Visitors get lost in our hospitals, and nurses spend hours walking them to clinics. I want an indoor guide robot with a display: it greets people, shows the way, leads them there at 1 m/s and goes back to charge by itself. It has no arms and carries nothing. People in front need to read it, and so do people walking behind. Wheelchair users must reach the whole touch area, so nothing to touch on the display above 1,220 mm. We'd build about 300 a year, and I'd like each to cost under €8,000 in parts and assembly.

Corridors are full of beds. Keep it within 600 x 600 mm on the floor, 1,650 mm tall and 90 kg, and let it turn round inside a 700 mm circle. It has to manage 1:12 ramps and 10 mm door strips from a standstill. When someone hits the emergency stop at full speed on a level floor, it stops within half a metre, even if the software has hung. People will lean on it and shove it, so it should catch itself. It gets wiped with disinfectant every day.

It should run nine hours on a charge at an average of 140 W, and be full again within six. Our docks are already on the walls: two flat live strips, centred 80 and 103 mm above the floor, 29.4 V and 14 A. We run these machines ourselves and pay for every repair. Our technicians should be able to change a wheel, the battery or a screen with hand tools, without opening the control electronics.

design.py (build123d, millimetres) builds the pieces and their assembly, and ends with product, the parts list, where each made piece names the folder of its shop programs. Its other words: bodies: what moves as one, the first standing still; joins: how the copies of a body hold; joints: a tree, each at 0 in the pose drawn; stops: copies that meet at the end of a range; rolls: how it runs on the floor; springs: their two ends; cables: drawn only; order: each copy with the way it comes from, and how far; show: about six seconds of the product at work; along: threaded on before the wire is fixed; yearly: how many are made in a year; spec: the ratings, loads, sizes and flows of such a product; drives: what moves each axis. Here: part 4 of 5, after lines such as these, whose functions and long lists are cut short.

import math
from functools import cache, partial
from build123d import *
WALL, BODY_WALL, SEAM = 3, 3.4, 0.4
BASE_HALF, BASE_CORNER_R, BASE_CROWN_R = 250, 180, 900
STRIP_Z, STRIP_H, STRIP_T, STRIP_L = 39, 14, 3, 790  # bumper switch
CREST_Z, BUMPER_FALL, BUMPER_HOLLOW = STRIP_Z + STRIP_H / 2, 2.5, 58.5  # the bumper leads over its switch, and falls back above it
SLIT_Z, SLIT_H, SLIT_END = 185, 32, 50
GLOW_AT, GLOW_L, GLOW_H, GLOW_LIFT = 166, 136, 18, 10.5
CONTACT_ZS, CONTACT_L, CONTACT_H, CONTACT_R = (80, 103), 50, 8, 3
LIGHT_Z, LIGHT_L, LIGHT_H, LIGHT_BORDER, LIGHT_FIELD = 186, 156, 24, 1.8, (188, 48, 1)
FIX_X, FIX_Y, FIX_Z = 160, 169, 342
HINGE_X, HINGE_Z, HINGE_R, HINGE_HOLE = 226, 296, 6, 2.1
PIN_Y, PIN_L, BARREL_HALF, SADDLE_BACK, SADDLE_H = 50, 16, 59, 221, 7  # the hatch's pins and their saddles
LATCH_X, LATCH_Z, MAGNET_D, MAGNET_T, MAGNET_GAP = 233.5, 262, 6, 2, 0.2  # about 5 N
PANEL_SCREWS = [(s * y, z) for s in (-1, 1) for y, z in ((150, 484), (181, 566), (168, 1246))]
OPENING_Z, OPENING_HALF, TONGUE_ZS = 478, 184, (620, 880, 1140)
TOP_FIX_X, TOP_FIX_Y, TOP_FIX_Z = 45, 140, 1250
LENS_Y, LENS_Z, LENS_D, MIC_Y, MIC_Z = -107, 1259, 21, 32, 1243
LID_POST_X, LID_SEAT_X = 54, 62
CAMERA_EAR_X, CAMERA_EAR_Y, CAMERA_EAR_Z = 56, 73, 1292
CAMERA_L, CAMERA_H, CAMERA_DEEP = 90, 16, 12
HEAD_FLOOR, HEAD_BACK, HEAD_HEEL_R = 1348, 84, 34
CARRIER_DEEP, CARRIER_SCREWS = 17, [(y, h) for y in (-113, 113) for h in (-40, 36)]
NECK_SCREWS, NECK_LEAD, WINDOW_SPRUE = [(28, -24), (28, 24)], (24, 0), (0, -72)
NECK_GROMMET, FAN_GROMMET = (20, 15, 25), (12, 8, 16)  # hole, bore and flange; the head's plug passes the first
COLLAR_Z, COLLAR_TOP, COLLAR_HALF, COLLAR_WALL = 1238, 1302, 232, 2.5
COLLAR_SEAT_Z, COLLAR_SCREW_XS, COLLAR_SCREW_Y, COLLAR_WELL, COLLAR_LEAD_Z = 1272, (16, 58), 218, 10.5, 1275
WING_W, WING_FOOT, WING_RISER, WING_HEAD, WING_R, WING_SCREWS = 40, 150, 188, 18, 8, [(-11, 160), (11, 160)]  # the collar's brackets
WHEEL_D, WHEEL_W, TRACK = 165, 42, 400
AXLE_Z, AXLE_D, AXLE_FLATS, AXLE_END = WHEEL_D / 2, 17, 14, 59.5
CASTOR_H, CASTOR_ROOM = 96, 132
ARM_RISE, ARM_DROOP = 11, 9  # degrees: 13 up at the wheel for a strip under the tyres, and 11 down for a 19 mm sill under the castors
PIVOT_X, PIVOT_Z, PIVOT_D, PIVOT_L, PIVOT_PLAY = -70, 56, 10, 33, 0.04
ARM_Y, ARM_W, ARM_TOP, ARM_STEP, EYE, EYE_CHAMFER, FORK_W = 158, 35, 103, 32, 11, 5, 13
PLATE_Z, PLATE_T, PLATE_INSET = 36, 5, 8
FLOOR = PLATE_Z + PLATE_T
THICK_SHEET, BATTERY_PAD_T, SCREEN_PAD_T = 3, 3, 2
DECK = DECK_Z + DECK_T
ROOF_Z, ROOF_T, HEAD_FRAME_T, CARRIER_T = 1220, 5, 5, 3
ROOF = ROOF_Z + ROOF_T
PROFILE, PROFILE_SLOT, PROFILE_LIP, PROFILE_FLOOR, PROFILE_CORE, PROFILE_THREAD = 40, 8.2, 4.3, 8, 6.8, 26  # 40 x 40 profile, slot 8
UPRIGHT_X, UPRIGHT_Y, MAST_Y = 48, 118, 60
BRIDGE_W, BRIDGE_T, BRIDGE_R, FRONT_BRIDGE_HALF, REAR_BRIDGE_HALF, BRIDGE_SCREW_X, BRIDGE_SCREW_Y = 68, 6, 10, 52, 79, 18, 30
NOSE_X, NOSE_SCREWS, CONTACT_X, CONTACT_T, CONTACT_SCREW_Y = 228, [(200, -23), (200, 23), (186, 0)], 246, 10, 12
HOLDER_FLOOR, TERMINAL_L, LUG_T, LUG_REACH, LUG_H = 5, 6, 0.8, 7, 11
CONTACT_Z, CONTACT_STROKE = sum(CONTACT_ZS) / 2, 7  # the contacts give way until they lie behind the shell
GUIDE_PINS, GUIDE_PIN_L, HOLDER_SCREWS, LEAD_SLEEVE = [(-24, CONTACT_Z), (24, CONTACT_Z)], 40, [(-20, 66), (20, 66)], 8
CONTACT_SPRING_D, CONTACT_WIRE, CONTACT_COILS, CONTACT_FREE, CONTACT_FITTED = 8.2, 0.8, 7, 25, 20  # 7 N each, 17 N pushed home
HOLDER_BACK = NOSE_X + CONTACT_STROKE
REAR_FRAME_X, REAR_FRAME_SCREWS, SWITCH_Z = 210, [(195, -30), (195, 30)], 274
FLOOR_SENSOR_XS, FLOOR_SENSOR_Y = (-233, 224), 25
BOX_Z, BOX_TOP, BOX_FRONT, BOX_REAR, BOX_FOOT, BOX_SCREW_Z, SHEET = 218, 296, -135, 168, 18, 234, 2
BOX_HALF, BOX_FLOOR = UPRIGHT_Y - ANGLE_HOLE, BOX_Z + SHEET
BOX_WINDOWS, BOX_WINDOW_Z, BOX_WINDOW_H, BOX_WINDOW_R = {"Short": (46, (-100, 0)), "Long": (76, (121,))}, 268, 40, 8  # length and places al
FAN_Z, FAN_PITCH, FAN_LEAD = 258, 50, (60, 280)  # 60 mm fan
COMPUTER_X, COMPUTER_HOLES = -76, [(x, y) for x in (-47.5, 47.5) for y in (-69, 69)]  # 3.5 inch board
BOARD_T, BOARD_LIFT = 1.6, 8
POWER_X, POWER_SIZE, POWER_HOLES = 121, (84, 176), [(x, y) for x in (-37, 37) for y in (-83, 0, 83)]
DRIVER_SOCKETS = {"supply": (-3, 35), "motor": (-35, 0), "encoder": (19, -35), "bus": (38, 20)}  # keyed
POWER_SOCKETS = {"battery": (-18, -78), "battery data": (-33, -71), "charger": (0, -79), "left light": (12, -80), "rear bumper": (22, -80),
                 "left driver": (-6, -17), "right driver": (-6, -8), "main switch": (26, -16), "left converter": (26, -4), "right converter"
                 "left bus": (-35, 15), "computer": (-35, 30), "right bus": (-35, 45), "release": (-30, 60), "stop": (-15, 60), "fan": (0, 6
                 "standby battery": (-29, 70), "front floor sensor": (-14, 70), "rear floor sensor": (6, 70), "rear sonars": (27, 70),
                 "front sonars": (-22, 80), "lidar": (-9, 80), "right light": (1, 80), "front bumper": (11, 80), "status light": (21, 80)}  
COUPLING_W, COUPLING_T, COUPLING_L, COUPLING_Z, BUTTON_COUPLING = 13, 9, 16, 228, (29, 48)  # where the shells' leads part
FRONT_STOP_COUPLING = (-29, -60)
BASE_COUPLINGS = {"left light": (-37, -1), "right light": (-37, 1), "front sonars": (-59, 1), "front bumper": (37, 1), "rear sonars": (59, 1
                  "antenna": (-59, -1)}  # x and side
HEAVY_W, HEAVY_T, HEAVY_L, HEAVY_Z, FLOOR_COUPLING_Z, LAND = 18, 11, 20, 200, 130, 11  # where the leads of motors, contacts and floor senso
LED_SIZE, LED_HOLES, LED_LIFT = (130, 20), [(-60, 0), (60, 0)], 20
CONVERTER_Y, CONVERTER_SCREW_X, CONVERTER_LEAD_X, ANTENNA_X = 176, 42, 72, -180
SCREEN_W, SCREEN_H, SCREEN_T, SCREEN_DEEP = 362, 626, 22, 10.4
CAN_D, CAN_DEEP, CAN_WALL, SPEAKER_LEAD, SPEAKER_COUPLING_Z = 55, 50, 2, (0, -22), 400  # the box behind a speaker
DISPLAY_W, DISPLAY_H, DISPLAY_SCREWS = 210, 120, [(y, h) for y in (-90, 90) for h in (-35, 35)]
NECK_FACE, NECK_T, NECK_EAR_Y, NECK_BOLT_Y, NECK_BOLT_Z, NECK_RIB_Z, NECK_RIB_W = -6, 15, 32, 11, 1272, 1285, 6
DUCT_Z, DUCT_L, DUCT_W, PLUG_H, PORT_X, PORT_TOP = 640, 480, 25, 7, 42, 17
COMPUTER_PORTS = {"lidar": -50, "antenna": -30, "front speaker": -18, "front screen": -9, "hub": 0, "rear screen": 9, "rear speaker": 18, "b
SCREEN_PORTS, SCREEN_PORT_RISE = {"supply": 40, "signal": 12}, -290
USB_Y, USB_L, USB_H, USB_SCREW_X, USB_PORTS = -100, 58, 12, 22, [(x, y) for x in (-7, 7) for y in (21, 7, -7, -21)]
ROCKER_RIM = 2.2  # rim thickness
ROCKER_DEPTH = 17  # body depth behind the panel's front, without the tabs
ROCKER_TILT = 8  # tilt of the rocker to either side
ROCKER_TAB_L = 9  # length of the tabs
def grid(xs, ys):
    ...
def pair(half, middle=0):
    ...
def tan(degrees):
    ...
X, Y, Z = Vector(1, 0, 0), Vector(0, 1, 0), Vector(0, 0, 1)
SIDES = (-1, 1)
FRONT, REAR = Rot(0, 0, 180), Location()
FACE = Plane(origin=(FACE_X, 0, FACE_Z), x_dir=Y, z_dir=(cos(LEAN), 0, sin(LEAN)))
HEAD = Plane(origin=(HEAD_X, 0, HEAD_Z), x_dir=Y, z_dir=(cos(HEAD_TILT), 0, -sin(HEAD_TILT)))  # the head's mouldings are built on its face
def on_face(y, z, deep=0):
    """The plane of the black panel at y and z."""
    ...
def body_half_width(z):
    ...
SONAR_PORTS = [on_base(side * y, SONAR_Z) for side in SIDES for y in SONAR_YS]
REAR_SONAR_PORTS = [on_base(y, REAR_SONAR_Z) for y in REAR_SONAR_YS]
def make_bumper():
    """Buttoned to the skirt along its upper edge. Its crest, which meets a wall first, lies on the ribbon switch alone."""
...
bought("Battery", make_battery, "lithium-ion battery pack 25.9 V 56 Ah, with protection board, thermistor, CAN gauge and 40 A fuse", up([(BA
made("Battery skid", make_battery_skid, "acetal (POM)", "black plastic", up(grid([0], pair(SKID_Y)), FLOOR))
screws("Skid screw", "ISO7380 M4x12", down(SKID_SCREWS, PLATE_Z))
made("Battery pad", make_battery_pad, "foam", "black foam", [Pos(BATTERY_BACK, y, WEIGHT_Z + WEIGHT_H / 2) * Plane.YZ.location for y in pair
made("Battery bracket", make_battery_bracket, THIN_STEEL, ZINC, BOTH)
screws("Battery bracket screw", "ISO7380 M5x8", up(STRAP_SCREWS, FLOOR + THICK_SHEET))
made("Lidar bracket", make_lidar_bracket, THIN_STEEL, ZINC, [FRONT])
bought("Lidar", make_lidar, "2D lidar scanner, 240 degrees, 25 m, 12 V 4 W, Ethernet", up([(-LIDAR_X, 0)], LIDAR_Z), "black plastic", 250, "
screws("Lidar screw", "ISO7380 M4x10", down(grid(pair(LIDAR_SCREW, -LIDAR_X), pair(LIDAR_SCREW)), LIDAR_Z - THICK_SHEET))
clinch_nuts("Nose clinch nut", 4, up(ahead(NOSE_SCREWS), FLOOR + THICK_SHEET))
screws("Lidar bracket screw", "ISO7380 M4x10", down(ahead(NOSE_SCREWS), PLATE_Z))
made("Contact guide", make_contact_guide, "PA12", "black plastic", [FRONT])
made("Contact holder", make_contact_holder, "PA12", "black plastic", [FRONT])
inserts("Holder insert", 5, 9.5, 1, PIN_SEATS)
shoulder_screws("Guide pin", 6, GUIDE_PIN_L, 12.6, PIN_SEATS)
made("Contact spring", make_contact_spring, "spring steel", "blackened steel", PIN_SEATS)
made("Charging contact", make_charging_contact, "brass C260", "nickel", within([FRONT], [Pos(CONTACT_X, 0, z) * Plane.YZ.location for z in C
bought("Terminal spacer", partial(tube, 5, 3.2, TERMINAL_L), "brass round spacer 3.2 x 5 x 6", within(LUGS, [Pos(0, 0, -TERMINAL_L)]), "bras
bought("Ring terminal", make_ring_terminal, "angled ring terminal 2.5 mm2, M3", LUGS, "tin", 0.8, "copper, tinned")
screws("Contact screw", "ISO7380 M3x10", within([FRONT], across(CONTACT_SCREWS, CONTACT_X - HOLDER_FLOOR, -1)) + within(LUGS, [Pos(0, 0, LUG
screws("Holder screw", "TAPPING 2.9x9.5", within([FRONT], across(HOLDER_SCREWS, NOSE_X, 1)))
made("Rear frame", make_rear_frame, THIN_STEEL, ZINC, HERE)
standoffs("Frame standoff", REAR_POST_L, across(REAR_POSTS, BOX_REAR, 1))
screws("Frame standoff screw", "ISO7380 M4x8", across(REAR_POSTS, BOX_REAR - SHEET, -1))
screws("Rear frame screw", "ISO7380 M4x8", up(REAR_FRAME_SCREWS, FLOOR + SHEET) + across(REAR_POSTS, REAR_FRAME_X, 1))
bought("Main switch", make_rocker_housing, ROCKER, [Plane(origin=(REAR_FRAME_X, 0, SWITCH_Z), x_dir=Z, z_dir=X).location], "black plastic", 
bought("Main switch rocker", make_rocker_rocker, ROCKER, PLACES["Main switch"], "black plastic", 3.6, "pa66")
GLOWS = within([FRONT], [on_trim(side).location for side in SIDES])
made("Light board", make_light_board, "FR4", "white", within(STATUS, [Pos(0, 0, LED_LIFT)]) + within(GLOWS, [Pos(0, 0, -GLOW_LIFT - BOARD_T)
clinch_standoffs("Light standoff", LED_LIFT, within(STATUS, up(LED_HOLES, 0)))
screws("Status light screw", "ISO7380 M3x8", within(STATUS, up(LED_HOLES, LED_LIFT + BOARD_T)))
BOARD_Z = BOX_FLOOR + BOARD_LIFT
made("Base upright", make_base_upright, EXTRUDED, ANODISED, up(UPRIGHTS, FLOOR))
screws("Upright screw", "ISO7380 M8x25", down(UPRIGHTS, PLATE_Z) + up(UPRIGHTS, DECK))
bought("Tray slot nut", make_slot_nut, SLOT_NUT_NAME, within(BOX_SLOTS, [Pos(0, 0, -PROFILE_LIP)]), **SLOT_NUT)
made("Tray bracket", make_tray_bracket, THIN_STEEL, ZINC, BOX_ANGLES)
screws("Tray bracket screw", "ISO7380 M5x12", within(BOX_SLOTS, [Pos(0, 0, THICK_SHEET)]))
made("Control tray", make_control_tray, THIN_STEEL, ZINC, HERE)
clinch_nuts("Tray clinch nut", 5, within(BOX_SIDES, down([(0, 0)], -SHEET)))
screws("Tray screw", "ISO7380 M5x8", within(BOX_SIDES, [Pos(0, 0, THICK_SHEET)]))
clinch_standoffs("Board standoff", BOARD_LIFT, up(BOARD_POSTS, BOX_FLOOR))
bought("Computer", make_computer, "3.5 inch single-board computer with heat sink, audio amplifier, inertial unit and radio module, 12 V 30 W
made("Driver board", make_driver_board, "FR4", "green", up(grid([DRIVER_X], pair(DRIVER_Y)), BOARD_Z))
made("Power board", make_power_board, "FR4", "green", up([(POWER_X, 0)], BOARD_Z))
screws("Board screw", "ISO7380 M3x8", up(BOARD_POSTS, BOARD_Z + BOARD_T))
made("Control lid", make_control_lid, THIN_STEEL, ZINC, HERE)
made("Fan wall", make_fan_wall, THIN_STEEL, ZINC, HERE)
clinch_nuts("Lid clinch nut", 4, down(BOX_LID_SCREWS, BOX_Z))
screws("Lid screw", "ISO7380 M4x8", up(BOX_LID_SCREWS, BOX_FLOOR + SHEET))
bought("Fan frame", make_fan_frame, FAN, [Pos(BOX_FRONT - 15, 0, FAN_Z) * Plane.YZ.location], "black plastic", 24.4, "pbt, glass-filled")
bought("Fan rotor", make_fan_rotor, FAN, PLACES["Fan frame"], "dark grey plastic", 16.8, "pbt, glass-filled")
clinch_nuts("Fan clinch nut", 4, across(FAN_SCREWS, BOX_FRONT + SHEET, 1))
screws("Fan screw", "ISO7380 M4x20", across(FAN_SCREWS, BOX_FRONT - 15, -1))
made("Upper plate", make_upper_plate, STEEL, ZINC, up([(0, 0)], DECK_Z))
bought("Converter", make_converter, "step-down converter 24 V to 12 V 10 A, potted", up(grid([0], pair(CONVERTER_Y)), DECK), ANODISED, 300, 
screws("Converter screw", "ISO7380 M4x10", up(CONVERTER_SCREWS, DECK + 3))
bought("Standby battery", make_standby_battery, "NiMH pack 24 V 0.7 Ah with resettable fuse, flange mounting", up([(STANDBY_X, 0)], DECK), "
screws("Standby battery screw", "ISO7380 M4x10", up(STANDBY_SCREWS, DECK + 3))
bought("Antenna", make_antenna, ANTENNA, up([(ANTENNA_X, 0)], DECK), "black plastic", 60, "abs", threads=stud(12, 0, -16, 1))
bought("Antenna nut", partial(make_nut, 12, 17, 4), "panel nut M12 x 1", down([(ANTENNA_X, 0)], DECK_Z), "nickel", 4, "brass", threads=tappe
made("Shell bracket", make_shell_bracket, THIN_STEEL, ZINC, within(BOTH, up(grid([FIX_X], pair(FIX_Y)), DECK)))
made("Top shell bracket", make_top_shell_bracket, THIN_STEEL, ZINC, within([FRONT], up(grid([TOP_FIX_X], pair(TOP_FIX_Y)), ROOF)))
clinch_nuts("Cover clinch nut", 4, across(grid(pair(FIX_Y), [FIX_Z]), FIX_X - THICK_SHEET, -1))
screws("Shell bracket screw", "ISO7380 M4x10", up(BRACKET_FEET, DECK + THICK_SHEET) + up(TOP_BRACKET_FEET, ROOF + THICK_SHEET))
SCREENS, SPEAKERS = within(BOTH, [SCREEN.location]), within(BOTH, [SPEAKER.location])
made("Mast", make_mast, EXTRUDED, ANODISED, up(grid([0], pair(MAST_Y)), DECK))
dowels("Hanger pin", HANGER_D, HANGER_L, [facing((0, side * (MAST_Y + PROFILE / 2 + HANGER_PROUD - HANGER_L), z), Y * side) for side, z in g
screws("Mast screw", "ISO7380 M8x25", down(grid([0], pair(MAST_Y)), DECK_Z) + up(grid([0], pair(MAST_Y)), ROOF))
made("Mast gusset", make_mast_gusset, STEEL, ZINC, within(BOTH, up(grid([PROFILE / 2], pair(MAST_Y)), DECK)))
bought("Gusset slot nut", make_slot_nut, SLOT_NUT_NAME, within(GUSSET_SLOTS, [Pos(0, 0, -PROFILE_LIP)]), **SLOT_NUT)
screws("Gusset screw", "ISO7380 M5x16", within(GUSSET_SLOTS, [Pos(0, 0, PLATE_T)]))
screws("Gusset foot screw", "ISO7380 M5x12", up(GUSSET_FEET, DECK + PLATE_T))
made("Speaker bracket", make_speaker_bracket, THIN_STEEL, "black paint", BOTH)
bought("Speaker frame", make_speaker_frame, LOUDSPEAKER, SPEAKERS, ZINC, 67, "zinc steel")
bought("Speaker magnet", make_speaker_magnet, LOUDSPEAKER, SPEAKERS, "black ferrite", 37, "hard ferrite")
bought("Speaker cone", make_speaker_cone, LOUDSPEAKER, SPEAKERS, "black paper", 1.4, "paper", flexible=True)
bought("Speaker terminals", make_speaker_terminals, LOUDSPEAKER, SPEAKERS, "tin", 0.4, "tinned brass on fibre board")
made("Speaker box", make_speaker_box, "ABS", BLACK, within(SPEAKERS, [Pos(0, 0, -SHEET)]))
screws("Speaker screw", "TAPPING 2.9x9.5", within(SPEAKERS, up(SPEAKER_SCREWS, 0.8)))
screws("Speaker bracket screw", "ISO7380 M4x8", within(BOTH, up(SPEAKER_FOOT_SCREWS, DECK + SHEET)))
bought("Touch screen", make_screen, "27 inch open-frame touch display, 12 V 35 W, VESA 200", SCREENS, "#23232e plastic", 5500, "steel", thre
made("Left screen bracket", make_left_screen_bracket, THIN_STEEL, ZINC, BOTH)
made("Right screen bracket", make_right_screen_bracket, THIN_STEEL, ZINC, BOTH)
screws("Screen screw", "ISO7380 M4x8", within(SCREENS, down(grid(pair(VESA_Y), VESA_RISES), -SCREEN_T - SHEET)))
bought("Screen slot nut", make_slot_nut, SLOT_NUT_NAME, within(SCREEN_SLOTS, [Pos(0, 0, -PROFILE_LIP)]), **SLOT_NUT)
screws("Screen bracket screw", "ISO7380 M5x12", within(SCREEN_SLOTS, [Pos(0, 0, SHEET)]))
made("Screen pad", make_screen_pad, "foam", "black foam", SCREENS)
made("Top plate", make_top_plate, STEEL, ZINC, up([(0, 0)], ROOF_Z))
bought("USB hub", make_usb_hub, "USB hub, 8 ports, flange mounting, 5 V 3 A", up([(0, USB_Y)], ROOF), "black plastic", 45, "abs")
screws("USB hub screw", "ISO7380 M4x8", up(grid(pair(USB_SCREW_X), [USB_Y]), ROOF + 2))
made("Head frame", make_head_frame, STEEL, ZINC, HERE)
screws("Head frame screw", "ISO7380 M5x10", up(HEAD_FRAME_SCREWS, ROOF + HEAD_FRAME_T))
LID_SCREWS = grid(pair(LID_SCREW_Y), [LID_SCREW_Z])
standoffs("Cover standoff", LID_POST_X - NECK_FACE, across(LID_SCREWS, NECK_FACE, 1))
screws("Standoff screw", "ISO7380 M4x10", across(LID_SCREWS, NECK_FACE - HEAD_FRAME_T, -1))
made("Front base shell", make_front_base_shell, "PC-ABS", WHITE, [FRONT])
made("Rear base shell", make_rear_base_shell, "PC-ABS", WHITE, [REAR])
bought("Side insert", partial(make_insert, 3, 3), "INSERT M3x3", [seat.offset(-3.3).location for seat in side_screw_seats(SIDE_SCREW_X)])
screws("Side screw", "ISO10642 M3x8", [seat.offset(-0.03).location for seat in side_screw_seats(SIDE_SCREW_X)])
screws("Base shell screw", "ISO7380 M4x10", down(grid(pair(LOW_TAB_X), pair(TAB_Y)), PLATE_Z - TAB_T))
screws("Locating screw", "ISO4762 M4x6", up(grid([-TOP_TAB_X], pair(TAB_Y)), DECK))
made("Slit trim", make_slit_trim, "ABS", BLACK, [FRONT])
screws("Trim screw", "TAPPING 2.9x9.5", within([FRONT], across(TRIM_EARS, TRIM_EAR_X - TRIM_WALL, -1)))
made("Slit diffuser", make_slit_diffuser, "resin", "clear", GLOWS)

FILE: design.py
screws("Slit light screw", "TAPPING 2.9x9.5", within(GLOWS, down(LED_HOLES, -GLOW_LIFT - BOARD_T)))
bought("Front sonar", make_front_sonar, "ultrasonic range sensor 14 mm, 12 V, CAN", within([FRONT], [port.location for port in SONAR_PORTS]), "black plastic", 6, "abs")
bought("Rear sonar", make_rear_sonar, "ultrasonic range sensor 20 mm, closed face, 12 V, CAN", [port.location for port in REAR_SONAR_PORTS], WHITE, 14, "abs")
made("Status diffuser", make_status_diffuser, "resin", "clear", [REAR])
bought("Bumper switch", make_bumper_switch, f"self-adhesive ribbon switch {STRIP_H} x {STRIP_T}, {STRIP_L} long, 8k2 end resistor", BOTH, "yellow rubber", 45, "pvc")
made("Bumper", make_bumper, "silicone", "black rubber", BOTH)
made("Rear cover", make_rear_cover, "PC-ABS", WHITE, [REAR])
made("Hatch", make_hatch, "PA12", WHITE, [REAR])
dowels("Hatch pin", 2, PIN_L, [facing((HINGE_X, side * PIN_Y, HINGE_Z), Y * side) for side in SIDES])
bought("Hatch magnet", make_magnet, f"MAGNET {MAGNET_D}x{MAGNET_T}", [facing((LATCH_X - MAGNET_T, 0, LATCH_Z), X), facing((LATCH_X + MAGNET_GAP + MAGNET_T, 0, LATCH_Z), -X)])
screws("Rear cover screw", "ISO7380 M4x12", across(grid(pair(FIX_Y), [FIX_Z]), FIX_X + 2 * WALL, 1))

# Body shells, cameras and buttons
made("Front body shell", make_front_body_shell, "PC-ABS", WHITE, [FRONT])
made("Rear body shell", make_rear_body_shell, "PC-ABS", WHITE, [REAR])
SHELL_FIXINGS = across(grid(pair(FIX_Y), [FIX_Z]), -FIX_X, 1) + across(grid(pair(TOP_FIX_Y), [TOP_FIX_Z]), -TOP_FIX_X, 1)
inserts("Shell insert", 4, 8, 1.1, SHELL_FIXINGS)
screws("Body shell screw", "ISO7380 M4x10", within(SHELL_FIXINGS, [Pos(0, 0, THICK_SHEET)]))
made("Seam tongue", make_seam_tongue, "ABS", WHITE, [Plane(origin=(0, side * (body_half_width(z) - BODY_WALL - 0.05), z), x_dir=X, z_dir=(0, side * 40, body_half_width(z - 20) - body_half_width(z + 20))).location
                                                      for side in SIDES for z in TONGUE_ZS])
made("Front surround", make_front_surround, "PC-ABS", BLACK, [FRONT])
made("Rear surround", make_rear_surround, "PC-ABS", BLACK, [REAR])
screws("Surround screw", "TAPPING 2.9x13", within(BOTH, [facing((panel_seat(z), y, z), -X) for y, z in PANEL_SCREWS]))
made("Camera trim", make_camera_trim, "PA12", BLACK, [FRONT])
screws("Camera trim screw", "TAPPING 2.9x9.5", within([FRONT], across(grid(pair(CAMERA_EAR_Y), [CAMERA_EAR_Z]), CAMERA_EAR_X - WALL, -1)))
CAMERA_AXIS = -2 - CAMERA_DEEP / 2
bought("Depth camera", make_depth_camera, "time-of-flight depth camera module, USB 5 V", within([FRONT], [LEVEL_CAMERA.location, CHIN_CAMERA.location]), "dark grey plastic", 35, "aluminium",
       threads=[thread(False, 3, (s * CAMERA_L / 2, 0, CAMERA_AXIS), (s * (CAMERA_L / 2 - 7), 0, CAMERA_AXIS)) for s in SIDES])
screws("Camera screw", "ISO7380 M3x8", within(PLACES["Depth camera"], [facing((s * (CAMERA_L / 2 + 3), 0, CAMERA_AXIS), X * s) for s in SIDES]))
bought("Security camera", make_round_camera, "colour camera module with wide lens, USB 5 V", [FRONT * on_face(LENS_Y, LENS_Z).location], "black plastic", 20, "abs")
bought("Microphone", make_microphone, "potted microphone module 10 mm with lead, USB 5 V", [FRONT * on_face(y, MIC_Z).location for y in pair(MIC_Y)], ANODISED, 0.7, "aluminium")
STOP = "emergency stop button 16 mm, low 30 mm head, twist release, 3 NC"
STOP_SEATS = [STOP_AT.location, FRONT * FRONT_STOP_AT.location]
bought("Emergency stop body", make_stop_body, STOP, STOP_SEATS, "#f2a900 plastic", 12, "pa6", threads=stud(16, -0.5, -30, 1))
bought("Emergency stop head", make_stop_head, STOP, STOP_SEATS, "red plastic", 6, "pa6")
bought("Stop nut", partial(make_nut, 16, 20, 4), "panel nut M16 x 1", within(STOP_SEATS, down([(0, 0)], -WALL)), "grey plastic", 1.5, "pa6", threads=tapped(16, 0, 4, pitch=1))
RELEASE = "flush push button 25 mm, momentary, 1 NO"
bought("Release button", make_release_body, RELEASE, [RELEASE_AT.location], BLACK, 18, "pa6", threads=stud(25, -0.5, -26, 1))
bought("Release button cap", make_release_cap, RELEASE, [RELEASE_AT.location], BLACK, 2, "pa6")
bought("Release nut", partial(make_nut, 25, 29, 4), "panel nut M25 x 1", within([RELEASE_AT.location], down([(0, 0)], -WALL)), "grey plastic", 2, "pa6", threads=tapped(25, 0, 4, pitch=1))
made("Upper cover", make_upper_cover, "PA12", BLACK, [REAR])
screws("Upper cover screw", "ISO7380 M4x16", across(LID_SCREWS, LID_SEAT_X, 1))

# Head and collar
ON_HEAD = [HEAD.location]
made("Head bezel", make_head_bezel, "PC-ABS", WHITE, ON_HEAD)
made("Face window", make_face_window, "PC", "#15151c plastic", ON_HEAD)  # smoked: the lit display shows through it
made("Head shell", make_head_shell, "PC-ABS", WHITE, ON_HEAD)
made("Head cover", make_head_cover, "PC-ABS", WHITE, ON_HEAD)
made("Display carrier", make_display_carrier, SOFT_ALLOY, ANODISED, HERE)
clinch_nuts("Carrier clinch nut", 4, up(NECK_EARS + NECK_SCREWS, NECK_TOP + CARRIER_T))
bought("Face display", make_face_display, "9.2 inch LCD module with USB controller, 5 V 4 W", ON_HEAD, "black plastic", 320, "steel", threads=tapped(3, CARRIER_DEEP, 10, DISPLAY_SCREWS))
screws("Display screw", "ISO7380 M3x8", within(ON_HEAD, up(DISPLAY_SCREWS, CARRIER_DEEP + CARRIER_T)))
screws("Carrier screw", "TAPPING 2.9x9.5", within(ON_HEAD, up(CARRIER_SCREWS, CARRIER_DEEP + CARRIER_T)))
made("Head bracket", make_head_bracket, ALLOY, ANODISED, HERE)
screws("Head bracket screw", "ISO7380 M4x16", down(NECK_EARS, NECK_TOP - NECK_EAR_T))
made("Neck sleeve", make_neck_sleeve, "PA12", WHITE, HERE)
screws("Sleeve screw", "ISO7380 M4x12", down(NECK_SCREWS, HEAD_FLOOR - WALL))
screws("Neck bolt", "ISO4762 M5x20", across(grid(pair(NECK_BOLT_Y), [NECK_BOLT_Z]), NECK_FACE + NECK_T, 1))
made("Collar bracket", make_collar_bracket, STRONG_STEEL, "black paint", BOTH)
screws("Collar bracket screw", "ISO7380 M5x10", within(BOTH, up(WING_SCREWS, ROOF + ROOF_T)))
made("Left collar horn", make_left_collar_horn, "ABS", BLACK, [FRONT])
made("Right collar horn", make_right_collar_horn, "ABS", BLACK, [FRONT])
made("Rear collar", make_rear_collar, "ABS", BLACK, [REAR])
bought("Collar sensor", make_collar_sensor, "time-of-flight proximity sensor, USB 5 V", [FRONT * on_collar(side).location for side in SIDES], "light grey plastic", 8, "abs")
screws("Collar screw", "ISO7380 M5x8", within(BOTH, up(COLLAR_SCREWS, COLLAR_SEAT_Z + COLLAR_WALL)))


def on_upright(x, way, y, z, thick):
    """A coupling that hangs, mouth down, on the front or rear face of an upright."""
    return Pos(x + way * (PROFILE + thick) / 2, y, z) * Rot(0, 0, 90) * Rot(180, 0, 0)


# What carries and ends the leads
COUPLING = "keyed wire-to-wire socket on a self-adhesive foot"
bought("Fan grommet", partial(make_grommet, *FAN_GROMMET, SHEET), "rubber grommet for a 12 mm hole, 12 x 8, 2 mm panel", across([FAN_LEAD], BOX_FRONT, -1), "black rubber", 0.95, "rubber", flexible=True)
bought("Neck grommet", partial(make_grommet, *NECK_GROMMET, CARRIER_T), "rubber grommet for a 20 mm hole, 20 x 15, 3 mm panel", up([NECK_LEAD], NECK_TOP + CARRIER_T), "black rubber", 2.17, "rubber", flexible=True)
for size, (length, xs) in BOX_WINDOWS.items():
    bought(f"{size} edge strip", partial(make_edge_strip, length), "rubber grommet strip for 2 mm sheet, cut to length",
           [Pos(x, side * BOX_HALF, BOX_WINDOW_Z) * Rot(-90 * side, 0, 0) for x, side in grid(xs, SIDES)], "black rubber", 1.6, "rubber", flexible=True)
bought("Wiring duct", make_duct, "slotted wiring duct 25 x 25 with lid, self-adhesive, 480 long", [Pos(0, MAST_Y - PROFILE / 2, DUCT_Z) * FRONT], "grey plastic", 75, "pvc")
bought("Base coupling", make_coupling, COUPLING, down([(x, side * (UPRIGHT_Y + (PROFILE + COUPLING_T) / 2)) for x, side in BASE_COUPLINGS.values()], COUPLING_Z), "white plastic", 2, "pa66")
bought("Floor coupling", make_coupling, COUPLING, [on_upright(way * UPRIGHT_X, way, UPRIGHT_Y - LAND, FLOOR_COUPLING_Z, COUPLING_T) for way in SIDES], "white plastic", 2, "pa66")
bought("Audio coupling", make_coupling, COUPLING, within(BOTH, [Pos(SPEAKER_KNEE.X - SHEET - COUPLING_T / 2, 0, SPEAKER_COUPLING_Z) * Rot(0, 0, 90)]), "white plastic", 2, "pa66")
for name, rating, spots in (("Phase", "3 poles, 30 A", grid([(-UPRIGHT_X, 1)], pair(UPRIGHT_Y + LAND))), ("Signal", "10 poles, 3 A", grid([(UPRIGHT_X, -1)], pair(UPRIGHT_Y + LAND))),
                            ("Charger", "2 poles, 30 A", [((-UPRIGHT_X, -1), LAND - UPRIGHT_Y)])):
    bought(f"{name} coupling", make_heavy_coupling, f"{COUPLING}, {rating}", [on_upright(*face, y, HEAVY_Z, HEAVY_T) for face, y in spots], "black plastic", 6, "pa66")
    bought(f"{name} plug", make_heavy_plug, f"keyed latching plug with crimped contacts, {rating}", PLACES[f"{name} coupling"], "black plastic", 4, "pa66")
bought("Button coupling", make_panel_coupling, "keyed wire-to-wire socket, snap-in panel mounting", within(up(BUTTON_COUPLINGS, ROOF + 2), [Rot(0, 0, 90)]), "white plastic", 2, "pa66")
bought("Battery plug", make_heavy_plug, "XT60 plug on its leads, 30 A", within(PLACES["Battery"], BATTERY_SOCKETS[:1]), "yellow plastic", 4, "pa66")
plugs("Battery data plug", within(PLACES["Battery"], BATTERY_SOCKETS[1:]))
plugs("Computer plug", within(PLACES["Computer"], COMPUTER_SOCKETS))
plugs("Converter plug", within(PLACES["Converter"], CONVERTER_SOCKETS)[:-1])
plugs("Screen plug", within(SCREENS, SCREEN_SOCKETS))
plugs("Hub plug", within(PLACES["USB hub"], [*up(USB_PORTS, USB_H), USB_UPSTREAM]))
plugs("Base plug", PLACES["Base coupling"])
plugs("Floor plug", PLACES["Floor coupling"])
plugs("Audio plug", PLACES["Audio coupling"])
plugs("Lidar plug", within(PLACES["Lidar"], LIDAR_SOCKETS))
plugs("Standby plug", within(PLACES["Standby battery"], [STANDBY_SOCKET]))
plugs("Button plug", PLACES["Button coupling"])
plugs("Collar plug", within(PLACES["Collar sensor"], [COLLAR_SOCKET]))


# ---------------------------------------------------------------- what moves

def one(name, number=1):
    return f"{name}-{number}"


def some(name, *numbers):
    return [one(name, number) for number in numbers]


def every(*names):
    return [one(name, k + 1) for name in names for k in range(len(PLACES[name]))]


def hub_fixed(k):
    return [one(f"Hub motor {part}", k) for part in ("axle", "stator", "winding", "brake", "encoder")] + some("Hub bearing inner ring", 2 * k - 1, 2 * k)


def hub_turning(k):
    return [one("Tyre", k)] + [one(f"Hub motor {part}", k) for part in ("shell", "cover", "rotor")] + some("Hub bearing outer ring", 2 * k - 1, 2 * k) + some("Hub motor screw", *range(6 * k - 5, 6 * k + 1))


BODIES, JOINTS, STOPS, SPRINGS, DRIVES, ROLLING = {"chassis": ["Lower plate-1"]}, [], [], [], [], []
HANDS = ((1, "left", -1), (2, "right", 1))
GUARD_ROLLERS, ROLLER_BRACKETS = every("Front guard roller", "Rear guard roller"), every("Front roller bracket", "Rear roller bracket")
CORNERS = ("front left", "front right", "rear left", "rear right")
TOP_SPEED, HATCH_SWING = 1000, 80  # mm a second; degrees


def joint(name, on, copies, at, axis, kind="hinge", **more):
    BODIES[name] = copies
    JOINTS.append({"name": name, "type": kind, "on": on, "moves": name, "at": list(at), "axis": list(axis), **more})


for k, hand, side in HANDS:
    arm, wheel = f"{hand} suspension", f"{hand} wheel"
    joint(arm, "chassis", [one("Wheel arm", k), one("Axle cap", k), *some("Axle cap screw", 2 * k - 1, 2 * k), *some("Pivot bush", 2 * k - 1, 2 * k), *hub_fixed(k)],
          (PIVOT_X, side * ARM_Y, PIVOT_Z), -Y, range=[-ARM_DROOP, ARM_RISE])
    joint(wheel, arm, hub_turning(k), (0, side * TRACK / 2, AXLE_Z), -Y)
    STOPS += [{"joint": arm, "at": at, "between": [one("Wheel arm", k), one(stop, k)]} for at, stop in ((-ARM_DROOP, "Droop stop"), (ARM_RISE, "Bump stop"))]
    SPRINGS.append({"copy": one("Wheel spring", k), "from": ["chassis", [*POSTS[k - 1], SEAT_Z]], "to": [arm, [*POSTS[k - 1], SPRING_Z]]})
    DRIVES.append({"joint": wheel, "by": [one("Hub motor stator", k), one("Hub motor rotor", k)], "rated": 8, "peak": 20, "speed": round(math.degrees(TOP_SPEED / AXLE_Z)), "brake": True})
    ROLLING.append([wheel, one("Tyre", k)])
for k, (corner, (x, y)) in enumerate(zip(CORNERS, CASTORS), 1):
    joint(f"{corner} castor", "chassis", [one("Castor body", k)], (x, y, CASTOR_H), Z)
    for n, twin in ((2 * k - 1, "a"), (2 * k, "b")):
        joint(f"{corner} castor wheel {twin}", f"{corner} castor", [one("Castor wheel", n)], PLACES["Castor wheel"][n - 1].position, -Y)
        ROLLING.append([f"{corner} castor wheel {twin}", one("Castor wheel", n)])
    joint(f"{corner} guard roller", "chassis", [GUARD_ROLLERS[k - 1]], ROLLERS[k - 1].position, -Y)
joint("charging contacts", "chassis", every("Contact holder", "Charging contact", "Terminal spacer", "Ring terminal", "Contact screw", "Holder insert", "Guide pin"),
      (-HOLDER_BACK, 0, CONTACT_Z), X, "slide", range=[0, CONTACT_STROKE])
STOPS += [{"joint": "charging contacts", "at": 0, "between": [one("Guide pin"), one("Contact guide")]},
          {"joint": "charging contacts", "at": CONTACT_STROKE, "between": every("Contact holder", "Lidar bracket")}]

SPRINGS += [{"copy": copy, "from": ["chassis", [CONTACT_FITTED - HOLDER_BACK, -y, z]], "to": ["charging contacts", [-HOLDER_BACK, -y, z]]} for copy, (y, z) in zip(every("Contact spring"), GUIDE_PINS)]
joint("fan", "chassis", every("Fan rotor"), (BOX_FRONT - 7, 0, FAN_Z), X)
joint("hatch", "chassis", [*every("Hatch", "Hatch pin"), one("Hatch magnet", 2)], (HINGE_X, 0, HINGE_Z), -Y, range=[0, HATCH_SWING], holds_by="hand")
joint("main switch", "chassis", every("Main switch rocker"), (REAR_FRAME_X + ROCKER_RIM / 2, 0, SWITCH_Z), -Y, range=[0, 2 * ROCKER_TILT], holds_by=every("Main switch", "Main switch rocker"))
for k, name in ((1, "emergency stop"), (2, "front emergency stop")):
    seat, latch = STOP_SEATS[k - 1], [one("Emergency stop body", k), one("Emergency stop head", k)]
    joint(name, "chassis", latch[1:], seat.position, -seat.z_axis.direction, "slide", range=[0, 4], holds_by=latch)  # it latches, and a twist of its head lets it go
joint("release button", "chassis", every("Release button cap"), RELEASE_AT.origin, -FACE.z_dir, "slide", range=[0, 2])  # its own spring returns it
STOPS += [{"joint": "hatch", "at": at, "between": every("Hatch", "Rear cover")} for at in (0, HATCH_SWING)]

JOINS = [[copy, one(holder, 1 + k * len(PLACES[holder]) // len(PLACES[name])), how] for name, holder, how in (
    ("Pivot bush", "Wheel arm", "press"), ("Block dowel", "Pivot block", "press"), ("Droop stop", "Spring post", "press"), ("Bump stop", "Spring post", "press"),
    ("Battery pad", "Battery", "glue"), ("Main switch", "Rear frame", "snap"), ("Screen pad", "Touch screen", "glue"),
    ("Side insert", "Front base shell", "press"), ("Front sonar", "Front base shell", "glue"), ("Rear sonar", "Rear base shell", "glue"),
    ("Slit diffuser", "Slit trim", "glue"), ("Status diffuser", "Rear base shell", "glue"), ("Hatch pin", "Hatch", "glue"),
    ("Shell insert", "Front body shell", "press"), ("Seam tongue", "Front body shell", "glue"), ("Security camera", "Front surround", "glue"),
    ("Microphone", "Front surround", "glue"), ("Face window", "Head bezel", "glue"), ("Carrier clinch nut", "Display carrier", "press"),
    ("Fan grommet", "Fan wall", "snap"), ("Neck grommet", "Display carrier", "snap"), ("Computer plug", "Computer", "press"), ("Screen plug", "Touch screen", "press"),
    ("Nose clinch nut", "Lidar bracket", "press"), ("Holder insert", "Contact holder", "press"), ("Light standoff", "Rear frame", "press"),
    ("Tray clinch nut", "Control tray", "press"), ("Lid clinch nut", "Control tray", "press"), ("Board standoff", "Control tray", "press"),
    ("Fan clinch nut", "Fan wall", "press"), ("Hanger pin", "Mast", "press"), ("Short edge strip", "Control tray", "snap"), ("Long edge strip", "Control tray", "snap"),
    ("Battery plug", "Battery", "press"), ("Battery data plug", "Battery", "press"), ("Converter plug", "Converter", "press"), ("Base plug", "Base coupling", "press"),
    ("Button coupling", "Top plate", "snap"), ("Button plug", "Button coupling", "press"), ("Collar plug", "Collar sensor", "press"),
    *((f"{name} plug", f"{name} coupling", "press") for name in ("Phase", "Signal", "Charger", "Floor", "Audio")),
    ("Lidar plug", "Lidar", "press"), ("Standby plug", "Standby battery", "press"), ("Audio coupling", "Speaker bracket", "glue"),
    ("Hub plug", "USB hub", "press"), ("Head cover", "Display carrier", "snap")) for k, copy in enumerate(every(name))]
JOINS += [[one("Wiring duct"), one("Mast", 2), "glue"], [one("Hatch magnet", 1), one("Rear cover"), "glue"], [one("Hatch magnet", 2), one("Hatch"), "glue"]]
JOINS += [[copy, one("Base upright", 1 + 2 * (place.position.X > 0) + (place.position.Y > 0)), "glue"]
          for name in ("Base", "Phase", "Signal", "Charger", "Floor") for copy, place in zip(every(f"{name} coupling"), PLACES[f"{name} coupling"])]
HORNS = every("Right collar horn", "Left collar horn")
JOINS += [[sensor, horn, "glue"] for sensor, horn in zip(every("Collar sensor"), HORNS)]
for k, end in ((1, "Front"), (2, "Rear")):
    JOINS += [[one("Bumper switch", k), one(f"{end} base shell"), "glue"], [one("Bumper", k), one(f"{end} base shell"), "snap"],
              [one("Cover clinch nut", k), one("Shell bracket", k + 2), "press"]]


# ---------------------------------------------------------------- order of assembly

def put(copies, way=None, travel=40):
    """One step: copies, or all copies of a piece, and the way they come from."""
    step = {"put": every(copies) if isinstance(copies, str) else copies}
    return [step if way is None else {**step, "from": [round(v, 4) for v in way], "travel": travel}]


def fit(name, *numbers, travel=30, way=1):
    """Steps for copies that each come along their own axis."""
    steps = {}
    for number in numbers or range(1, len(PLACES[name]) + 1):
        axis = PLACES[name][number - 1].z_axis.direction * way
        steps.setdefault(tuple(round(v, 4) + 0 for v in axis), []).append(one(name, number))
    return [step for axis, copies in steps.items() for step in put(copies, axis, travel)]


def lead_in(copies, *path):
    """One step of several straight moves, from the place outward."""
    return [{"put": copies, "path": [[round(v, 3) for v in move] for move in path]}]


def group(name, steps, way, travel):
    return [{"group": name, "steps": steps}] + put(["@" + name], way, travel)


ORDER = put("Lower plate")
for k, corner in enumerate(CORNERS, 1):
    inward = PLACES["Roller axle"][k - 1].z_axis.direction
    ORDER += group(f"{corner} roller", put([ROLLER_BRACKETS[k - 1]]) + put([GUARD_ROLLERS[k - 1]], inward) + fit("Roller axle", k), Z, 60)
ORDER += fit("Roller bracket screw") + put("Floor sensor", -Z) + fit("Floor sensor screw")
for end, numbers in (("Front", (1, 2)), ("Rear", (3, 4))):
    castors = [step for k in numbers for step in put([one("Castor stem", k), one("Castor body", k), *some("Castor wheel", 2 * k - 1, 2 * k)], -Z, 80)]
    ORDER += group(f"{end} castors", put(f"{end} bridge") + castors + fit("Castor nut", *numbers), Z, 60)
ORDER += fit("Bridge screw") + fit("Rear bridge screw") + put("Spring post", Z) + fit("Post screw") + put("Droop stop", Z, 100)
for k, hand, side in HANDS:
    ORDER += group(f"{hand} drive", put([one("Wheel arm", k)]) + fit("Pivot bush", 2 * k - 1, 2 * k)
                   + group(f"{hand} pivot block", put([one("Pivot block", k)]) + fit("Block dowel", 2 * k - 1, 2 * k), -Z, 40) + fit("Pivot pin", k, travel=40) + fit("Pivot set screw", k)
                   + put(hub_fixed(k) + hub_turning(k), -Z) + put([one("Axle cap", k)], -Z, 90) + fit("Axle cap screw", 2 * k - 1, 2 * k, travel=90), Z, 180)
ORDER += fit("Block screw")
ORDER += put("Bump stop", Z) + put("Wheel spring", Z, 60) + put("Spring seat", Z) + fit("Seat screw")
# The charging leads are threaded through their sleeves before their contacts are snapped into the plug
ORDER += group("nose module", put("Lidar bracket") + fit("Nose clinch nut", travel=15) + put("Lidar", Z) + fit("Lidar screw", travel=90) + put("Contact guide", X, 60) + fit("Holder screw")
               + put("Contact spring", -X)
               + group("terminal", put("Contact holder") + fit("Holder insert") + put("Charging contact", -X) + fit("Terminal spacer") + fit("Ring terminal") + fit("Contact screw"), -X, 30)
               + fit("Guide pin", travel=70), Z, 130) + fit("Lidar bracket screw")
ORDER += put("Battery skid", Z, 130) + fit("Skid screw") + put("Battery bracket", Z, 130) + fit("Battery bracket screw")
ORDER += put(some("Base upright", 3, 4), Z, 180) + fit("Upright screw", 3, 4) + put("Tray slot nut", Z, 100)
# The whole harness is plugged into the open control box on the bench; each of its leads ends in a plug or a coupling outside
ORDER += group("control box", put("Control tray") + fit("Board standoff", way=-1) + fit("Tray clinch nut") + fit("Lid clinch nut") + fit("Short edge strip") + fit("Long edge strip")
               + put(every("Computer", "Driver board", "Power board"), Z, 90) + fit("Board screw")
               + group("fan module", put("Fan wall") + fit("Fan clinch nut") + put(every("Fan frame", "Fan rotor"), -X) + fit("Fan screw") + fit("Fan grommet"), Z, 100)
               + fit("Lid screw", 1, 2) + fit("Computer plug", travel=70)
               + group("lid", put("Control lid") + put("Frame standoff", X) + fit("Frame standoff screw"), X, 340) + fit("Lid screw", 3, 4), Z, 110)
ORDER += put(some("Tray bracket", 1, 2), -X) + put(some("Tray bracket", 3, 4), X) + fit("Tray screw") + fit("Tray bracket screw")
ORDER += put(some("Base upright", 1, 2), Z, 280) + fit("Upright screw", 1, 2) + put("Base coupling", Z, 100)
for name in ("Phase", "Signal", "Charger", "Floor"):
    for k, place in enumerate(PLACES[f"{name} coupling"], 1):
        x, y, _ = place.position
        off, outward = X * math.copysign(15, x * (abs(x) - UPRIGHT_X)), Y * math.copysign(150, y)
        ORDER += lead_in([one(f"{name} coupling", k)], off, outward) + lead_in([one(f"{name} plug", k)], Z * -10, off, outward)
ORDER += fit("Lidar plug")
ORDER += group("body frame", put("Upper plate") + put("Mast", Z) + fit("Mast screw", 1, 2) + put("Gusset slot nut", Z, 880) + put("Screen slot nut", Z, 390)
               + put(some("Mast gusset", 1, 2), -X) + put(some("Mast gusset", 3, 4), X) + fit("Gusset screw") + fit("Gusset foot screw")
               + fit("Hanger pin", travel=40) + put("Antenna", Z) + fit("Antenna nut") + fit("Locating screw"), Z, 30) + fit("Upright screw", 5, 6, 7, 8) + fit("Base plug", 7)
# The battery slides in under the control box. To change it, the rear cover, base shell and frame and the weight come off; the box stays wired
ORDER += group("battery", put("Battery") + put("Battery pad", X), X, 350) + put("Balance weight", X, 120)
ORDER += fit("Weight screw", travel=240) + fit("Battery data plug") + fit("Battery plug")
ORDER += group("rear module", put("Rear frame") + fit("Light standoff", way=-1) + put(every("Main switch", "Main switch rocker"), X)
               + put(["Light board-1"], X) + fit("Status light screw"), X, 70) + fit("Rear frame screw")
ORDER += put("Standby battery", Z) + fit("Standby battery screw") + fit("Standby plug")
ORDER += put("Top plate", Z) + fit("Mast screw", 3, 4) + put("USB hub", Z) + fit("USB hub screw") + lead_in(some("Hub plug", 9), Y * 10, Z * 30)
ORDER += put("Head frame", Z) + fit("Head frame screw") + put("Cover standoff", X) + fit("Standoff screw")
ORDER += fit("Button coupling") + put("Collar bracket", Z) + fit("Collar bracket screw") + put("Wiring duct", X)
for k in (1, 2):
    ORDER += group(f"cover bracket {k}", put([one("Shell bracket", k + 2)]) + fit("Cover clinch nut", k, travel=45), Z, 40)
ORDER += put(some("Shell bracket", 1, 2), Z) + put("Top shell bracket", Z) + fit("Shell bracket screw")
for k, way in ((1, -X), (2, X)):
    four = range(4 * k - 3, 4 * k + 1)
    ORDER += group(f"speaker {k}", put([one("Speaker bracket", k)]) + fit("Speaker box", k, way=-1)
                   + put([one(f"Speaker {part}", k) for part in ("frame", "magnet", "cone", "terminals")], SPEAKERS[k - 1].z_axis.direction)
                   + fit("Speaker screw", *four) + put([one("Audio coupling", k)], -way) + fit("Audio plug", k), Z, 20) + fit("Speaker bracket screw", 2 * k - 1, 2 * k)
    ORDER += [{"group": f"screen {k}", "steps": put([one("Touch screen", k)]) + put([one("Left screen bracket", k), one("Right screen bracket", k)], -way) + fit("Screen screw", *four)
               + fit("Screen plug", 2 * k - 1, 2 * k) + put([one("Screen pad", k)], way)}]
    ORDER += lead_in([f"@screen {k}"], Z * 8, way * 60) + fit("Screen bracket screw", *four)  # it hangs on the pins, which also carry the slot nuts
ORDER += group("front of base", put("Front base shell") + fit("Side insert") + fit("Front sonar", way=-1, travel=15)
               + group("slit", put("Slit trim") + fit("Slit diffuser", way=-1) + fit("Light board", 2, 3, way=-1) + fit("Slit light screw"), X, 280) + fit("Trim screw")
               + put(["Bumper switch-1"], -X, 260) + put(["Bumper-1"], -X, 270), -X, 280)
ORDER += fit("Base shell screw", 1, 2)
for k, (_, side) in enumerate(list(BASE_COUPLINGS.values())[:4], 1):
    ORDER += lead_in([one("Base plug", k)], Z * -10, Y * side * 20, X * 200)
ORDER += group("rear of base", put("Rear base shell") + fit("Rear sonar", way=-1) + put("Status diffuser", -X) + put(["Bumper switch-2"], X, 260) + put(["Bumper-2"], X, 270), X, 260)
ORDER += fit("Base shell screw", 3, 4) + fit("Side screw") + lead_in(some("Base plug", 5, 6), Z * -10, X * 30, (200, 0, 80))
ORDER += group("front of body", put("Front surround") + fit("Security camera", way=-1) + fit("Microphone", way=-1)
               + put([one("Emergency stop body", 2), one("Emergency stop head", 2)], STOP_SEATS[1].z_axis.direction) + fit("Stop nut", 2, travel=40)
               + group("cameras", put("Camera trim") + fit("Depth camera", 1, way=-1) + put(["Depth camera-2"], X) + fit("Camera screw"), X, 50) + fit("Camera trim screw")
               + put("Front body shell", X, 240) + fit("Surround screw", *range(1, 7)) + fit("Shell insert") + fit("Seam tongue", way=-1), -X, 260)
ORDER += fit("Body shell screw", travel=200) + lead_in(some("Hub plug", 1, 2, 3, 4, 6, 7, 8), Z * 15, X * 80)
ORDER += put("Converter", Z) + lead_in(every("Converter screw"), Z * 60, X * 200)
ORDER += fit("Converter plug", 1, 4, travel=15) + [step for k in (2, 3, 5) for step in lead_in([one("Converter plug", k)], X * -12, Z * 45, X * 250)]
ORDER += group("rear of body", put("Rear surround") + put([one("Emergency stop body"), one("Emergency stop head")], FACE.z_dir) + fit("Stop nut", 1, travel=40)
               + put(every("Release button", "Release button cap"), FACE.z_dir) + fit("Release nut", travel=40) + put("Rear body shell", -X, 240) + fit("Surround screw", *range(7, 13)), X, 260)
ORDER += group("rear cover", put("Rear cover") + fit("Hatch magnet", 1) + group("hatch", put("Hatch") + fit("Hatch magnet", 2), X, 40)
               + [step for k, _, side in HANDS for step in lead_in([one("Hatch pin", k)], Y * -side * (PIN_L + 1), X * -60)], X, 90) + fit("Rear cover screw")
ORDER += group("head", put("Display carrier") + fit("Carrier clinch nut", travel=15) + fit("Neck grommet") + put("Face display", -HEAD.z_dir) + fit("Display screw") + put("Head bezel", -HEAD.z_dir) + fit("Carrier screw")
               + put("Face window", -HEAD.z_dir) + put("Head shell", HEAD.z_dir, 140) + put("Head bracket", -Z) + fit("Head bracket screw") + put("Neck sleeve", -Z, 100) + fit("Sleeve screw"), Z, 100)
ORDER += fit("Neck bolt", travel=90) + put("Head cover", HEAD.z_dir)
# Buttons and head are plugged in through the upper cover's opening, the collar's sensors from below
ORDER += lead_in(some("Button plug", 1, 2), Z * 35, X * 70) + lead_in(some("Button plug", 3), Z * 35, X * 140) + lead_in(some("Hub plug", 5), Z * 30, Y * 30, X * 90)
ORDER += put("Upper cover", X) + fit("Upper cover screw")
for k, horn in enumerate(HORNS, 1):
    ORDER += group(f"collar horn {k}", put([horn]) + fit("Collar sensor", k), -X, 130)
ORDER += put("Rear collar", X, 120) + fit("Collar screw", travel=60)
for k, place in enumerate(PLACES["Collar plug"], 1):
    ORDER += lead_in([one("Collar plug", k)], place.z_axis.direction * 15, Z * -60)


# ---------------------------------------------------------------- the harness

CABLES, BEND = [], 3.6  # bend radius in diameters
BOARD_TOP, LANE_Y, RISER_X = BOARD_Z + BOARD_T, UPRIGHT_Y + 34, -16
RED, GREY = "red rubber", "grey rubber"
POLES = ((-1, RED), (1, "black rubber"))


def cable(d, *corners, finish="black rubber", then=()):
    """A lead in straight runs with a bend at each corner."""
    points = [Vector(corner) for corner in corners]
    ways = [(b - a).normalized() for a, b in zip(points, points[1:])]
    through = [("chassis", points[0], ways[0])]
    for corner, before, after in zip(points[1:], ways, ways[1:]):
        reach = BEND * d * tan(before.get_angle(after) / 2)
        through += [("chassis", corner - before * reach, before), ("chassis", corner + after * reach, after)]
    through += [("chassis", points[-1], ways[-1]), *then]
    CABLES.append({"d": d, "finish": finish, "through": [[body, [round(v, 2) for v in at], [round(v, 4) for v in way]] for body, at, way in through]})


def on(name, number, *points):
    """Points that are given on a copy."""
    return [(PLACES[name][number - 1] * Pos(*point)).position for point in points]


def power(socket, z, pin=0):
    x, y = POWER_SOCKETS[socket]
    return [(POWER_X + x + pin, y, BOARD_TOP), (POWER_X + x + pin, y, z)]


def out(socket, z, y, pin=0):
    """From the power board up, and out through a side window of the box."""
    plug, bend = power(socket, z, pin)
    return [plug, bend, (bend[0], y, z)]

def coupled(d, socket, z, *onward, pin=0, finish=GREY):
    """From the power board to a coupling on an upright, and from its plug on to a shell."""
    k = list(BASE_COUPLINGS).index(socket) + 1
    above, top, plug, under = on("Base coupling", k, *[(pin, 0, along) for along in (COUPLING_Z - z, -COUPLING_L, PLUG_H, PLUG_H + 16)])
    cable(d, *out(socket, z, above.Y, pin), above, top, finish=finish)
    cable(d, plug, under, *onward, finish=finish)


def parted(name, number, pin=0, length=HEAVY_L, plug=2 * PLUG_H, run=20):
    """The last run into the back of a coupling, and the first one out of its plug."""
    points = on(f"{name} coupling", number, *[(pin, 0, along) for along in (-length - run, -length, plug, plug + run)])
    return points[:2], points[2:]


def plugged(name, number, run):
    return on(f"{name} plug", number, (0, 0, PLUG_H + run), (0, 0, PLUG_H))


def driver(k, socket, z):
    return on("Driver board", k, (*DRIVER_SOCKETS[socket], z - BOARD_Z), (*DRIVER_SOCKETS[socket], BOARD_T))


def computer(port, z):
    return [(COMPUTER_X + PORT_X, COMPUTER_PORTS[port], level) for level in (BOARD_Z + PORT_TOP + PLUG_H, z)]


def riser(port, z):
    """From the computer up between the masts."""
    return [*computer(port, 260), *[(RISER_X, COMPUTER_PORTS[port], level) for level in (288, z)]]


def duct(x, off):
    return [(x, MAST_Y - PROFILE / 2 - off, z) for z in (DUCT_Z - 10, DUCT_Z + DUCT_L + 10)]


def converter(k, port, along):
    return [(PLACES["Converter"][k - 1] * CONVERTER_SOCKETS[port] * Pos(0, 0, z)).position for z in (PLUG_H, along)]


def usb(port, z):
    return on("USB hub", 1, (*USB_PORTS[port], USB_H + PLUG_H), (*USB_PORTS[port], z - ROOF))


def screen_socket(k, port):
    return on("Touch screen", k, *[(SCREEN_PORTS[port], SCREEN_PORT_RISE - drop, -SCREEN_T - 8) for drop in (32, PLUG_H)])


# Battery, charging contacts and main switch
for pole, finish, contact_z, tab_z in ((-1, "black rubber", CONTACT_ZS[0] + LUG_REACH, SWITCH_Z + 10), (1, RED, CONTACT_ZS[1] - LUG_REACH, SWITCH_Z)):
    route = out("battery", 264, -125, 3.6 * pole)
    behind, plug = on("Battery plug", 1, (3.6 * pole, 0, 44), (3.6 * pole, 0, 2 * PLUG_H))
    cable(4.5, *route, (route[0][0], -125, plug.Z), (behind.X, -76, plug.Z), behind, plug, finish=finish)
    z, y = 273 + 3 * pole, CONTACT_SCREW_Y * pole
    into, onward = parted("Charger", 1, 3.6 * pole)
    cable(3.5, *out("charger", z, -LANE_Y, 2.5 * pole), (into[0].X, -LANE_Y, z), *into, finish=finish)
    cable(3.5, *onward, (-105, -98 + 3.6 * pole, 138 + 4 * pole), (-125, y, 138 + 4 * pole), (-125, y, contact_z + 22),
          finish=finish, then=[("charging contacts", (x, y, contact_z), -X) for x in (-160, TERMINAL_L + LUG_H - CONTACT_X)])
    cable(2.5, *power("main switch", tab_z, 2 * pole), (REAR_FRAME_X - ROCKER_DEPTH - ROCKER_TAB_L, -5.5, tab_z), finish=RED)
route, (behind, plug) = out("battery data", 256, -112), on("Battery data plug", 1, (0, 0, 30), (0, 0, PLUG_H))
cable(2.5, *route, (112, -112, 256), (112, -112, plug.Z), (behind.X, -70, plug.Z), behind, plug, finish=GREY)
cable(2.5, *out("standby battery", 256, 112), (136, 112, 256), (136, 112, DECK + 28), *plugged("Standby", 1, 25), finish=RED)

# Drives, converters and slit lights
for k, hand, side in HANDS:
    cable(5, *power(f"{hand} driver", 262), *driver(k, "supply", 262), finish=RED)
    cable(2.5, *power(f"{hand} bus", 250), *driver(k, "bus", 250), finish=GREY)
    for name, d, x, route in (("Phase", 5, -1.8, driver(k, "motor", 277)[::-1]), ("Signal", 3.5, 2.6, [*driver(k, "encoder", 277)[::-1], (10, side * 78, 277)])):
        axle, (into, onward) = (f"{hand} suspension", (x, side * (TRACK / 2 - AXLE_END + 2), AXLE_Z), Y * side), parted(name, k, run=12)
        cable(d, *route, (Vector(route[-1]).X, into[0].Y, 277), *into)
        cable(d, *onward, (3 * x, side * 96, 140), (3 * x, side * 96, 126), then=[axle])
    y = side * CONVERTER_Y
    cable(4, *power(f"{hand} converter", 269), (POWER_X + 35, side * 23 + 2, 269), (POWER_X + 33, y, 269), (CONVERTER_LEAD_X, y, 269), *converter(k, 0, 36)[::-1], finish=RED)
    for pole, finish in POLES:
        y, low = side * (LANE_Y - 4 + pole), -30 + pole
        coupled(1.3, f"{hand} light", 256 + pole, (-70, y, 200), (-70, y, SLIT_Z + low), *on("Light board", 4 - k, (pole, low, 3.6), (pole, -9, 3.6)), pin=pole, finish=finish)

# Computer, fan, lidar and antenna
cable(4, *converter(2, 1, 36), (-CONVERTER_LEAD_X, CONVERTER_Y, 285), (-100, 120, 280), (-100, 50, 270), *computer("supply", 270)[::-1], finish=RED)
cable(2.5, *power("computer", 270), *computer("bus", 270)[::-1], finish=GREY)
cable(2, *power("fan", 288), (BOX_FRONT - 8, *FAN_LEAD), (BOX_FRONT - 8, 30, FAN_LEAD[1]), finish=GREY)
cable(3, *out("lidar", 268, LANE_Y), (-82, LANE_Y, 268), (-86, 106, 150), *plugged("Lidar", 2, 25), finish=RED)
cable(4, *computer("lidar", 274), (-100, -50, 274), (-100, -120, 274), (-112, -100, 156), *plugged("Lidar", 1, 25), finish="blue rubber")
into, onward = parted("Base", 7, 0, COUPLING_L, PLUG_H)
cable(3, *computer("antenna", 282), (-112, -30, 282), (-112, into[0].Y, 282), *into)
cable(3, *onward, (-130, onward[1].Y, onward[1].Z + 14), (ANTENNA_X, -80, 282), (ANTENNA_X, 0, 282), (ANTENNA_X, 0, DECK - 16))

# Sensors of the base: the sonars hang on one another
coupled(3, "front sonars", 262, (-80, 138, 198), (-84, 104, 128), (-180, 50, 120), *on("Front sonar", 1, (0, 3, -35), (0, 3, -13)))
cable(3, *on("Front sonar", 1, (0, 7, -9), (0, 22, -9)), *on("Front sonar", 6, (0, 22, -9), (0, 7, -9)), finish=GREY)
for k, way in [*((k, -1) for k in range(1, 5)), *((k, 1) for k in range(6, 10))]:
    cable(3, *on("Front sonar", k, (7 * way, 0, -9)), *on("Front sonar", k + 1, (-7 * way, 0, -9)), finish=GREY)
coupled(3, "rear sonars", 280, (140, 128, 180), *on("Rear sonar", 3, (0, 0, -50), (0, 0, -16)))
for k in (1, 2):
    cable(3, *on("Rear sonar", k, (12, 0, -11)), *on("Rear sonar", k + 1, (-12, 0, -11)), finish=GREY)
for k, x, y, route in ((1, FLOOR_SENSOR_XS[0], FRONT_BRIDGE_HALF + 5, [*out("front floor sensor", 274, LANE_Y), (-92, LANE_Y, 274), (-88, 112, 215)]),
                       (2, FLOOR_SENSOR_XS[1], REAR_BRIDGE_HALF + 5, out("rear floor sensor", 264, 120))):  # each runs under its bridge's flange
    (into, (plug, _)), low, way = parted("Floor", k, 0, COUPLING_L, PLUG_H), CASTOR_H - 12, math.copysign(1, x)
    cable(2.5, *route, *into, finish=GREY)
    cable(2.5, plug, (plug.X, plug.Y, low), (way * 104, y, low), (x, y, low), (x, y, FLOOR + 6), (x, 0, FLOOR + 6), (x, 0, PLATE_Z), finish=GREY)
for k, socket in ((1, "front bumper"), (2, "rear bumper")):
    y = WALL - STRIP_T / 2 - BASE_HALF
    coupled(2, socket, 284, *on("Bumper switch", k, (3, -232, 198), (3, -232, CREST_Z), (3, y, CREST_Z), (STRIP_END, y, CREST_Z)))
for pole, finish in POLES:
    route, low = out("status light", 274, 116, pole), -34 + pole
    cable(1.3, *route, (*route[2][:2], LIGHT_Z + low), (226, 70, LIGHT_Z + low), *on("Light board", 1, (pole, low, 3.6), (pole, -9, 3.6)), finish=finish)

# Screens, speakers and the buttons on the back
for k, end, round_mast in ((1, "front", []), (2, "rear", [(30, -100, 450), (30, 30, 550)])):
    plug, bend = converter(1, k, 24)
    cable(4, plug, bend, (bend.X, bend.Y, 390), *round_mast, *screen_socket(k, "supply"), finish=RED)
    cable(4.5, *riser(f"{end} screen", 520), *screen_socket(k, "signal"))
    for pole, finish in POLES:
        (into, onward), (u, v) = parted("Audio", k, pole, COUPLING_L, PLUG_H), SPEAKER_LEAD
        cable(1.3, *[Vector(point) + Y * pole for point in riser(f"{end} speaker", 345)], *into, finish=finish)
        cable(1.3, *onward, *on("Speaker terminals", k, (u + 0.7 * pole, v, -CAN_DEEP - 20), (u + 0.7 * pole, v, 8 - CAN_DEEP), (3 * pole, v, -19.5)), finish=finish)
for k, d, socket, z, (x, y), off, button, tail, finish in ((1, 2.5, "release", 275, (24, -20), 18, "Release button", 26, GREY),
                                                          (2, 4, "stop", 281, (20, 26), 6, "Emergency stop body", 30, "yellow rubber")):
    cable(d, *power(socket, z), (x, y, z), (x, y, 560), *duct(6, off), (BUTTON_COUPLING[0], y, 1160), *on("Button coupling", k, (0, 0, -COUPLING_L - 20), (0, 0, -COUPLING_L)), finish=finish)
    cable(d, *on("Button plug", k, (0, 0, PLUG_H), (0, 0, 40)), *on(button, 1, (0, 0, -tail - 18), (0, 0, -tail)), finish=finish)
# The front stop button is in series with the rear one: its lead runs round a mast, under the top plate
cable(3, *on("Button coupling", 2, (4.6, 0, -COUPLING_L), (4.6, 0, -COUPLING_L - 23)), (BUTTON_COUPLING[0], 96, 1180), (FRONT_STOP_COUPLING[0], 96, 1180),
      *on("Button coupling", 3, (0, 0, -COUPLING_L - 31), (0, 0, -COUPLING_L)), finish="yellow rubber")
cable(3, *on("Button plug", 3, (0, 0, PLUG_H), (0, 0, 28)), *on("Emergency stop body", 2, (0, 0, -48), (0, 0, -30)), finish="yellow rubber")

# The hub on the top plate serves cameras, microphones, collar and head
cable(4, *riser("hub", 560), *duct(-6, 14), (12, -6, 1195), (12, -6, ROOF + 8), *plugged("Hub", 9, 15))
cable(2, *usb(0, 1254), *on("Microphone", 2, (0, 0, -24), (0, 0, -7.5)))
cable(2, *usb(1, 1259), (-24, -20, 1248), *on("Microphone", 1, (0, 0, -24), (0, 0, -7.5)))
cable(3, *usb(2, 1270), *on("Depth camera", 1, (20, 0, -36), (20, 0, -2 - CAMERA_DEEP)))
cable(3, *usb(3, 1290), (-36, -20, 1299), *on("Depth camera", 2, (20, 0, -2 - CAMERA_DEEP)))
cable(3, *usb(4, 1285), (*NECK_LEAD, 1285), (*NECK_LEAD, 1400), *on("Face display", 1, (0, 0, 50), (0, 0, 15)))
cable(3, *usb(5, 1274), (-20, -50, 1280), *on("Security camera", 1, (0, 0, -42), (0, 0, -18)))
for port, k, side, route in ((6, 1, 1, [(-2, -96, 1264), (-15, -44, 1264)]), (7, 2, -1, [])):
    cable(2, *usb(port, 1264), *route, *[(x, side * y, COLLAR_LEAD_Z) for x, y in ((-10, 150), (-10, 205), (-90, 200))], *on("Collar plug", k, (0, 0, 20), (0, 0, PLUG_H)))


if __name__ == "__main__":
    assembly = Compound(children=[
        *placed("Lower plate"),  # Lower plate
        *placed("Front bridge"),  # Front bridge
